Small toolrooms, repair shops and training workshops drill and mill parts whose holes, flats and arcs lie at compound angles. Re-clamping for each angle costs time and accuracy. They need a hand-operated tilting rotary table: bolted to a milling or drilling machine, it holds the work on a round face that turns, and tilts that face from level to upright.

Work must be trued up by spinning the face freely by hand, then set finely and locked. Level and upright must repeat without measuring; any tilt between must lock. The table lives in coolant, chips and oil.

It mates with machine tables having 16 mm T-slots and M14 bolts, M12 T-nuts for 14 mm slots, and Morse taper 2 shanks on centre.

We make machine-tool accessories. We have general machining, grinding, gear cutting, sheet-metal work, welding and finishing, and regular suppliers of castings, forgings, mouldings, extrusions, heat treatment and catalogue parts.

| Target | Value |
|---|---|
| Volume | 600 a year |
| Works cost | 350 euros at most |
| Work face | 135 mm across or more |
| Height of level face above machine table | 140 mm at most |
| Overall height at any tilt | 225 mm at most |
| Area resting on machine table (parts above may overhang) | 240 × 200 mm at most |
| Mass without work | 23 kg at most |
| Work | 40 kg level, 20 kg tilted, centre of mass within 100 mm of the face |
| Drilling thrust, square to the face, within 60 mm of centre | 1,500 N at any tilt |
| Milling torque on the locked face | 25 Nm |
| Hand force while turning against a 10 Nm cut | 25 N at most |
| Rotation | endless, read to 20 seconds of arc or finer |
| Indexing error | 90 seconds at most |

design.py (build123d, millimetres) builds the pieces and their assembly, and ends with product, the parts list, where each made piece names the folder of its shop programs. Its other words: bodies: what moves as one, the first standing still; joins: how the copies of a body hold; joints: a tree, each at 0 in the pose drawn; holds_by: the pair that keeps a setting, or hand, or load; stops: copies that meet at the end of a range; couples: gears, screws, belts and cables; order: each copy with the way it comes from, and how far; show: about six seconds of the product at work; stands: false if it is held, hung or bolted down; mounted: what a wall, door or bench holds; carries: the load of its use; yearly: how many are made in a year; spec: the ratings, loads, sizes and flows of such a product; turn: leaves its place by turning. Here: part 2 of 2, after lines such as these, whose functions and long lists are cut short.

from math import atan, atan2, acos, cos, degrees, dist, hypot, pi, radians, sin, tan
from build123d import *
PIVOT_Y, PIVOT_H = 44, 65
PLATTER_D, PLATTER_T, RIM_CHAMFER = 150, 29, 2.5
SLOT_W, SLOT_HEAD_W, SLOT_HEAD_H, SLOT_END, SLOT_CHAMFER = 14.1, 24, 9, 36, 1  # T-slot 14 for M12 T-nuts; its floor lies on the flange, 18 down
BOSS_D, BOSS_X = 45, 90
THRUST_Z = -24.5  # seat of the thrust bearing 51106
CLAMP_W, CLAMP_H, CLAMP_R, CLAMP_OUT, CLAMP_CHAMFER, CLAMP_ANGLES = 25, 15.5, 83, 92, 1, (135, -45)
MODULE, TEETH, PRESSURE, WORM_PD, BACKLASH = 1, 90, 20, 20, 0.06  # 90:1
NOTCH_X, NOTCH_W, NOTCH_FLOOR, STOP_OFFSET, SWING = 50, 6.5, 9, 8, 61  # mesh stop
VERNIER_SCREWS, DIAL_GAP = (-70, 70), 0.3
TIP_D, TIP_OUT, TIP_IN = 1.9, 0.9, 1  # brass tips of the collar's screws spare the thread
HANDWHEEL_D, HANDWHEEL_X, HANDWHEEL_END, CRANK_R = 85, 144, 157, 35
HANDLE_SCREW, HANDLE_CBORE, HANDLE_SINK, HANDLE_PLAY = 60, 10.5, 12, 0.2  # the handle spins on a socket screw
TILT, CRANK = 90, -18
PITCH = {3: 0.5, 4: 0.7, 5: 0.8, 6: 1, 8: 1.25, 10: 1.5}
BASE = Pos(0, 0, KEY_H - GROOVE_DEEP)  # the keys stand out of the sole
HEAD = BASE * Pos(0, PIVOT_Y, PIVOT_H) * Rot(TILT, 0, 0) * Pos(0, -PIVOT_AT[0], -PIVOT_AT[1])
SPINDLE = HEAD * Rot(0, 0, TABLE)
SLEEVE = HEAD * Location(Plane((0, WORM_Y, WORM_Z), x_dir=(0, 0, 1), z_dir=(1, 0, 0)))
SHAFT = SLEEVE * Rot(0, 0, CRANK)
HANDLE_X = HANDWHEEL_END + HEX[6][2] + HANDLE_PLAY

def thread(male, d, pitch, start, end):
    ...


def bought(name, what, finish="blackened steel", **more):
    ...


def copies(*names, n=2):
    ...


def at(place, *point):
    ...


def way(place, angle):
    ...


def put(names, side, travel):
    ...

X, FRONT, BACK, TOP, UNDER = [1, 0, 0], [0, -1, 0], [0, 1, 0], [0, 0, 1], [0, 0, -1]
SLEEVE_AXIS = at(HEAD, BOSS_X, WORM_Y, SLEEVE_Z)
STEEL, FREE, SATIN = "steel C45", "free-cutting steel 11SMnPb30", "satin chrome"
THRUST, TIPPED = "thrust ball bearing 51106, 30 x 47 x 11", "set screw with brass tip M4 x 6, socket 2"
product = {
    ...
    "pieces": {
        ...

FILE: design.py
        **bought("Upright stop", "ISO4017 M8x35"), **bought("Upright nut", "ISO4032 M8"), **bought("Spindle seal", "ORING 46x2", "black rubber", material="rubber NBR"),
        **bought("Tilt screw", "ISO4762 M10x65 12.9"), **bought("Wheel screw", "ISO4762 M5x40"), **bought("Nut lock screw", "ISO10642 M3x8"),
        **bought("Clamp screw", "ISO4762 M6x25"), **bought("Mesh stop", "ISO4026 M6x20"),
        **bought("Mesh stop nut", "ISO4032 M6"), **bought("Vernier screw", "ISO4026 M5x6"),
        **bought("Dial screw", "ISO4026 M5x12"), **bought("End screw", "ISO4762 M6x12"), **bought("Handle nut", "ISO4032 M6"),
        **bought("Handle screw", f"ISO4762 M6x{HANDLE_SCREW} 12.9"), **bought("Dowel", "ISO2338 4x12", "bright steel"),
        **bought("Sleeve lock", "set screw with cone point M6 x 10, ISO 4027", material="steel, 45H", grams=1.3, threads=thread(True, 6, PITCH[6], -8, 0)),
        **bought("Collar screw", TIPPED, material="steel, 45H", grams=0.3, threads=thread(True, 4, PITCH[4], TIP_OUT, 6)),
        **bought("Collar screw tip", TIPPED, "brass", material="brass", grams=0.046),
        **bought("Wave washer", "wave spring washer for bearing 6001, 27.6 x 23 x 0.3, 40 N", "bright steel", material="spring steel", grams=0.431, flexible=True),
        **bought("Pivot pin", "slotted spring pin ISO 8752 5 x 10, heavy duty, 17.54 kN", material="spring steel", grams=0.9),
        **bought("Grease nipple", "grease nipple M6, DIN 71412 A, straight", "zinc steel", material="zinc steel", grams=3.1, threads=thread(True, 6, PITCH[6], -5.5, 0)),
        **bought("Rivet", "grooved pin 2 x 5, round head, steel, ISO 8746", "zinc steel", material="mild steel", grams=0.18),
        **bought("Drive key", "parallel key DIN6885 A 4 x 4 x 10, steel C45", "bright steel", material=STEEL, grams=1.1),
        **bought("Oiler", "press-in ball oiler 6 x 6", "copper", material="brass", grams=1),
        **bought("Bearing outer ring", "BEARING 6006", "bright steel"), **bought("Bearing inner ring", "BEARING 6006", "bright steel"),
        **bought("Thrust housing washer", THRUST, "ground steel", material="bearing steel 100Cr6", grams=25.5),
        **bought("Thrust balls", THRUST, "bright steel", material="bearing steel 100Cr6 balls in a pressed steel cage", grams=17.2),
        **bought("Thrust shaft washer", THRUST, "ground steel", material="bearing steel 100Cr6", grams=26.2),
    },
    "bodies": {
        "base": ["Base-1"],
        # the spacer only follows by friction
        "housing": ["Housing-1", "Index plate-2", "Rivet-3", "Rivet-4", "Tilt dial-1", "Dowel-1", "Spacer-1",
                    *copies("Pivot", "Pivot pin", "Clamp disc", "Tilt screw", "Rim clamp", "Clamp screw", "Oiler"),
                    "Bearing outer ring-1", "Thrust housing washer-1", "Grease nipple-1", "Sleeve lock-1", "Mesh stop-1", "Mesh stop nut-1"],
        "platter": ["Platter-1", "Worm wheel-1", *copies("Wheel screw", n=4),
                    "Bearing inner ring-1", "Thrust shaft washer-1", "Spindle nut-1", "Nut lock screw-1", "Spindle seal-1"],
        "sleeve": ["Eccentric sleeve-1", "Vernier ring-1", *copies("Vernier screw")],
        # the thrust washers float, and the dial can be slackened and turned to zero
        "worm": ["Worm shaft-1", *copies("Thrust washer", "Collar screw", "Collar screw tip"), "Wave washer-1", "Shaft collar-1", "Drive key-1",
                 "Handwheel-1", "Dial-1", "Dial screw-1", "End washer-1", "End screw-1", "Handle nut-1", "Handle screw-1"],
        "handle": ["Handle-1"],
        "cage": ["Thrust balls-1"],
    },
    "joins": [["Worm wheel-1", "Platter-1", "press"], *[[f"Pivot pin-{n}", f"Pivot-{n}", "press"] for n in (1, 2)],
              *[[name, "Housing-1", "press"] for name in ("Bearing outer ring-1", "Dowel-1", *copies("Oiler", "Pivot", "Pivot pin"))],
              *[[f"Rivet-{n}", "Base-1" if n < 3 else "Housing-1", "press"] for n in range(1, 5)]],
    "joints": [
        {"name": "tilt", "type": "hinge", "on": "base", "moves": "housing", "at": at(BASE, 0, PIVOT_Y, PIVOT_H), "axis": X,
         "range": [-TILT, 0], "holds_by": ["Clamp disc-1", "Base-1"]},
        {"name": "table", "type": "hinge", "on": "housing", "moves": "platter", "at": at(HEAD), "axis": FRONT, "holds_by": ["Rim clamp-1", "Platter-1"]},
        {"name": "cage", "type": "hinge", "on": "housing", "moves": "cage", "at": at(HEAD, 0, 0, THRUST_Z), "axis": FRONT},
        {"name": "mesh", "type": "hinge", "on": "housing", "moves": "sleeve", "at": SLEEVE_AXIS, "axis": X,
         "range": [-SWING, 0], "holds_by": ["Sleeve lock-1", "Eccentric sleeve-1"]},
        {"name": "crank", "type": "hinge", "on": "sleeve", "moves": "worm", "at": at(SHAFT, 0, 0, BOSS_X), "axis": X},
        {"name": "handle", "type": "hinge", "on": "worm", "moves": "handle", "at": at(SHAFT, CRANK_R, 0, HANDLE_X), "axis": X},
    ],
    "stops": [{"joint": "tilt", "at": 0, "between": ["Housing-1", "Upright stop-1"]}, {"joint": "tilt", "at": -TILT, "between": ["Housing-1", "Level stop-1"]},
              *[{"joint": "mesh", "at": end, "between": ["Eccentric sleeve-1", "Mesh stop-1"]} for end in (0, -SWING)]],
    # only while the worm is in mesh; with it swung out the platter turns freely
    "couples": [{"follows": "table", "drive": "crank", "ratio": 1 / TEETH, "between": ["Worm wheel-1", "Worm shaft-1"]}],
    "order": [
        {"put": ["Base-1"]}, put(["Upright nut-1"], BACK, 20), put(["Upright stop-1"], BACK, 45),
        put(copies("Level nut"), TOP, 20), put(copies("Level stop"), TOP, 45), put(["Index plate-1"], TOP, 10), put(copies("Rivet"), TOP, 10),
        put(copies("Locating key"), UNDER, 15), put(copies("Key screw"), UNDER, 25),
        {"group": "table", "steps": [
            {"put": ["Platter-1"]}, put(["Worm wheel-1"], BACK, 50), put(copies("Wheel screw", n=4), BACK, 45)]},
        {"group": "worm", "steps": [
            {"put": ["Worm shaft-1"]}, put(["Thrust washer-1"], X, 130), put(["Eccentric sleeve-1"], X, 130), put(["Thrust washer-2"], X, 50),
            put(["Wave washer-1"], X, 50), put(["Shaft collar-1"], X, 45),
            *[put([f"Collar screw-{n + 1}", f"Collar screw tip-{n + 1}"], way(SHAFT, 180 * n), 12) for n in range(2)]]},
        {"group": "head", "steps": [
            {"put": ["Housing-1"]}, put(["Bearing outer ring-1", "Bearing inner ring-1"], FRONT, 25), put(["Oiler-1"], FRONT, 12),
            put(["Oiler-2"], X, 12), put(["Grease nipple-1"], BACK, 12),
            put(["Index plate-2"], FRONT, 10), put(["Rivet-3", "Rivet-4"], FRONT, 10), put(["@table"], FRONT, 55),
            put(["Thrust housing washer-1", "Thrust balls-1", "Thrust shaft washer-1"], BACK, 30),
            {"group": "nut", "steps": [{"put": ["Spindle nut-1"]}, put(["Spindle seal-1"], FRONT, 10)]},
            put(["@nut"], BACK, 20), put(["Nut lock screw-1"], BACK, 20),
            {**put(["@worm"], X, 115), "turn": {"at": SLEEVE_AXIS, "axis": X, "angle": -SWING}},
            put(["Mesh stop-1"], BACK, 25), put(["Mesh stop nut-1"], BACK, 12), put(["Sleeve lock-1"], FRONT, 12),
            put(["Vernier ring-1"], X, 55), *[put([f"Vernier screw-{n + 1}"], way(SLEEVE, angle), 12) for n, angle in enumerate(VERNIER_SCREWS)],
            put(["Drive key-1"], way(SHAFT, 0), 10),
            {"group": "handwheel", "steps": [{"put": ["Handwheel-1"]}, put(["Dial-1"], [-1, 0, 0], 30), put(["Dial screw-1"], way(SHAFT, 180), 20)]},
            put(["@handwheel"], X, 40), put(["End washer-1"], X, 15), put(["End screw-1"], X, 25),
            {"group": "handle", "steps": [{"put": ["Handle screw-1"]}, put(["Handle-1"], [-1, 0, 0], 70), put(["Handle nut-1"], [-1, 0, 0], 25)]},
            put(["@handle"], X, 20),
            *[put([f"Rim clamp-{n + 1}"], way(HEAD, angle + 90), 35) for n, angle in enumerate(CLAMP_ANGLES)], put(copies("Clamp screw"), FRONT, 35),
            put(["Dowel-1"], [-1, 0, 0], 15), put(["Tilt dial-1"], [-1, 0, 0], 15)]},
        put(["@head"], TOP, 90), put(["Spacer-1"], BACK, 70),
        *[put([f"{name}-{n + 1}"], [2 * n - 1, 0, 0], 75) for name in ("Pivot", "Clamp disc", "Tilt screw") for n in range(2)],
        put(copies("Pivot pin"), BACK, 20),
    ],
    "show": [{"move": {"crank": 1440}, "seconds": 2, "steady": True}, {"move": {"tilt": -TILT}, "seconds": 1.5},
             {"move": {"crank": 2880}, "seconds": 2, "steady": True}, {"move": {"tilt": -45}, "seconds": 1}],
    "stands": False, "mounted": ["Base-1"],
    "carries": [{"on": ["Platter-1"], "newtons": 200}],  # upright; twice as much when level
    "spec": {
        "mates": [["Platter-1", "MT2 socket"], ["Platter-1", "T-slot 14", at(SPINDLE, (SLOT_END + PLATTER_D / 2) / 2, 0, PLATTER_T), FRONT],
                  ["Worm shaft-1", "keyed shaft 12"], ["Handwheel-1", "keyed hub 12"]],
        "grams": 19000,
        "work": [{"drive": "crank", "by": "hand", "out": "table", "travel": 360 / TEETH, "newtons": 10000}],
        "loads": [{"on": "Platter-1", "newtons": 1500, "way": BACK}],
    },
}
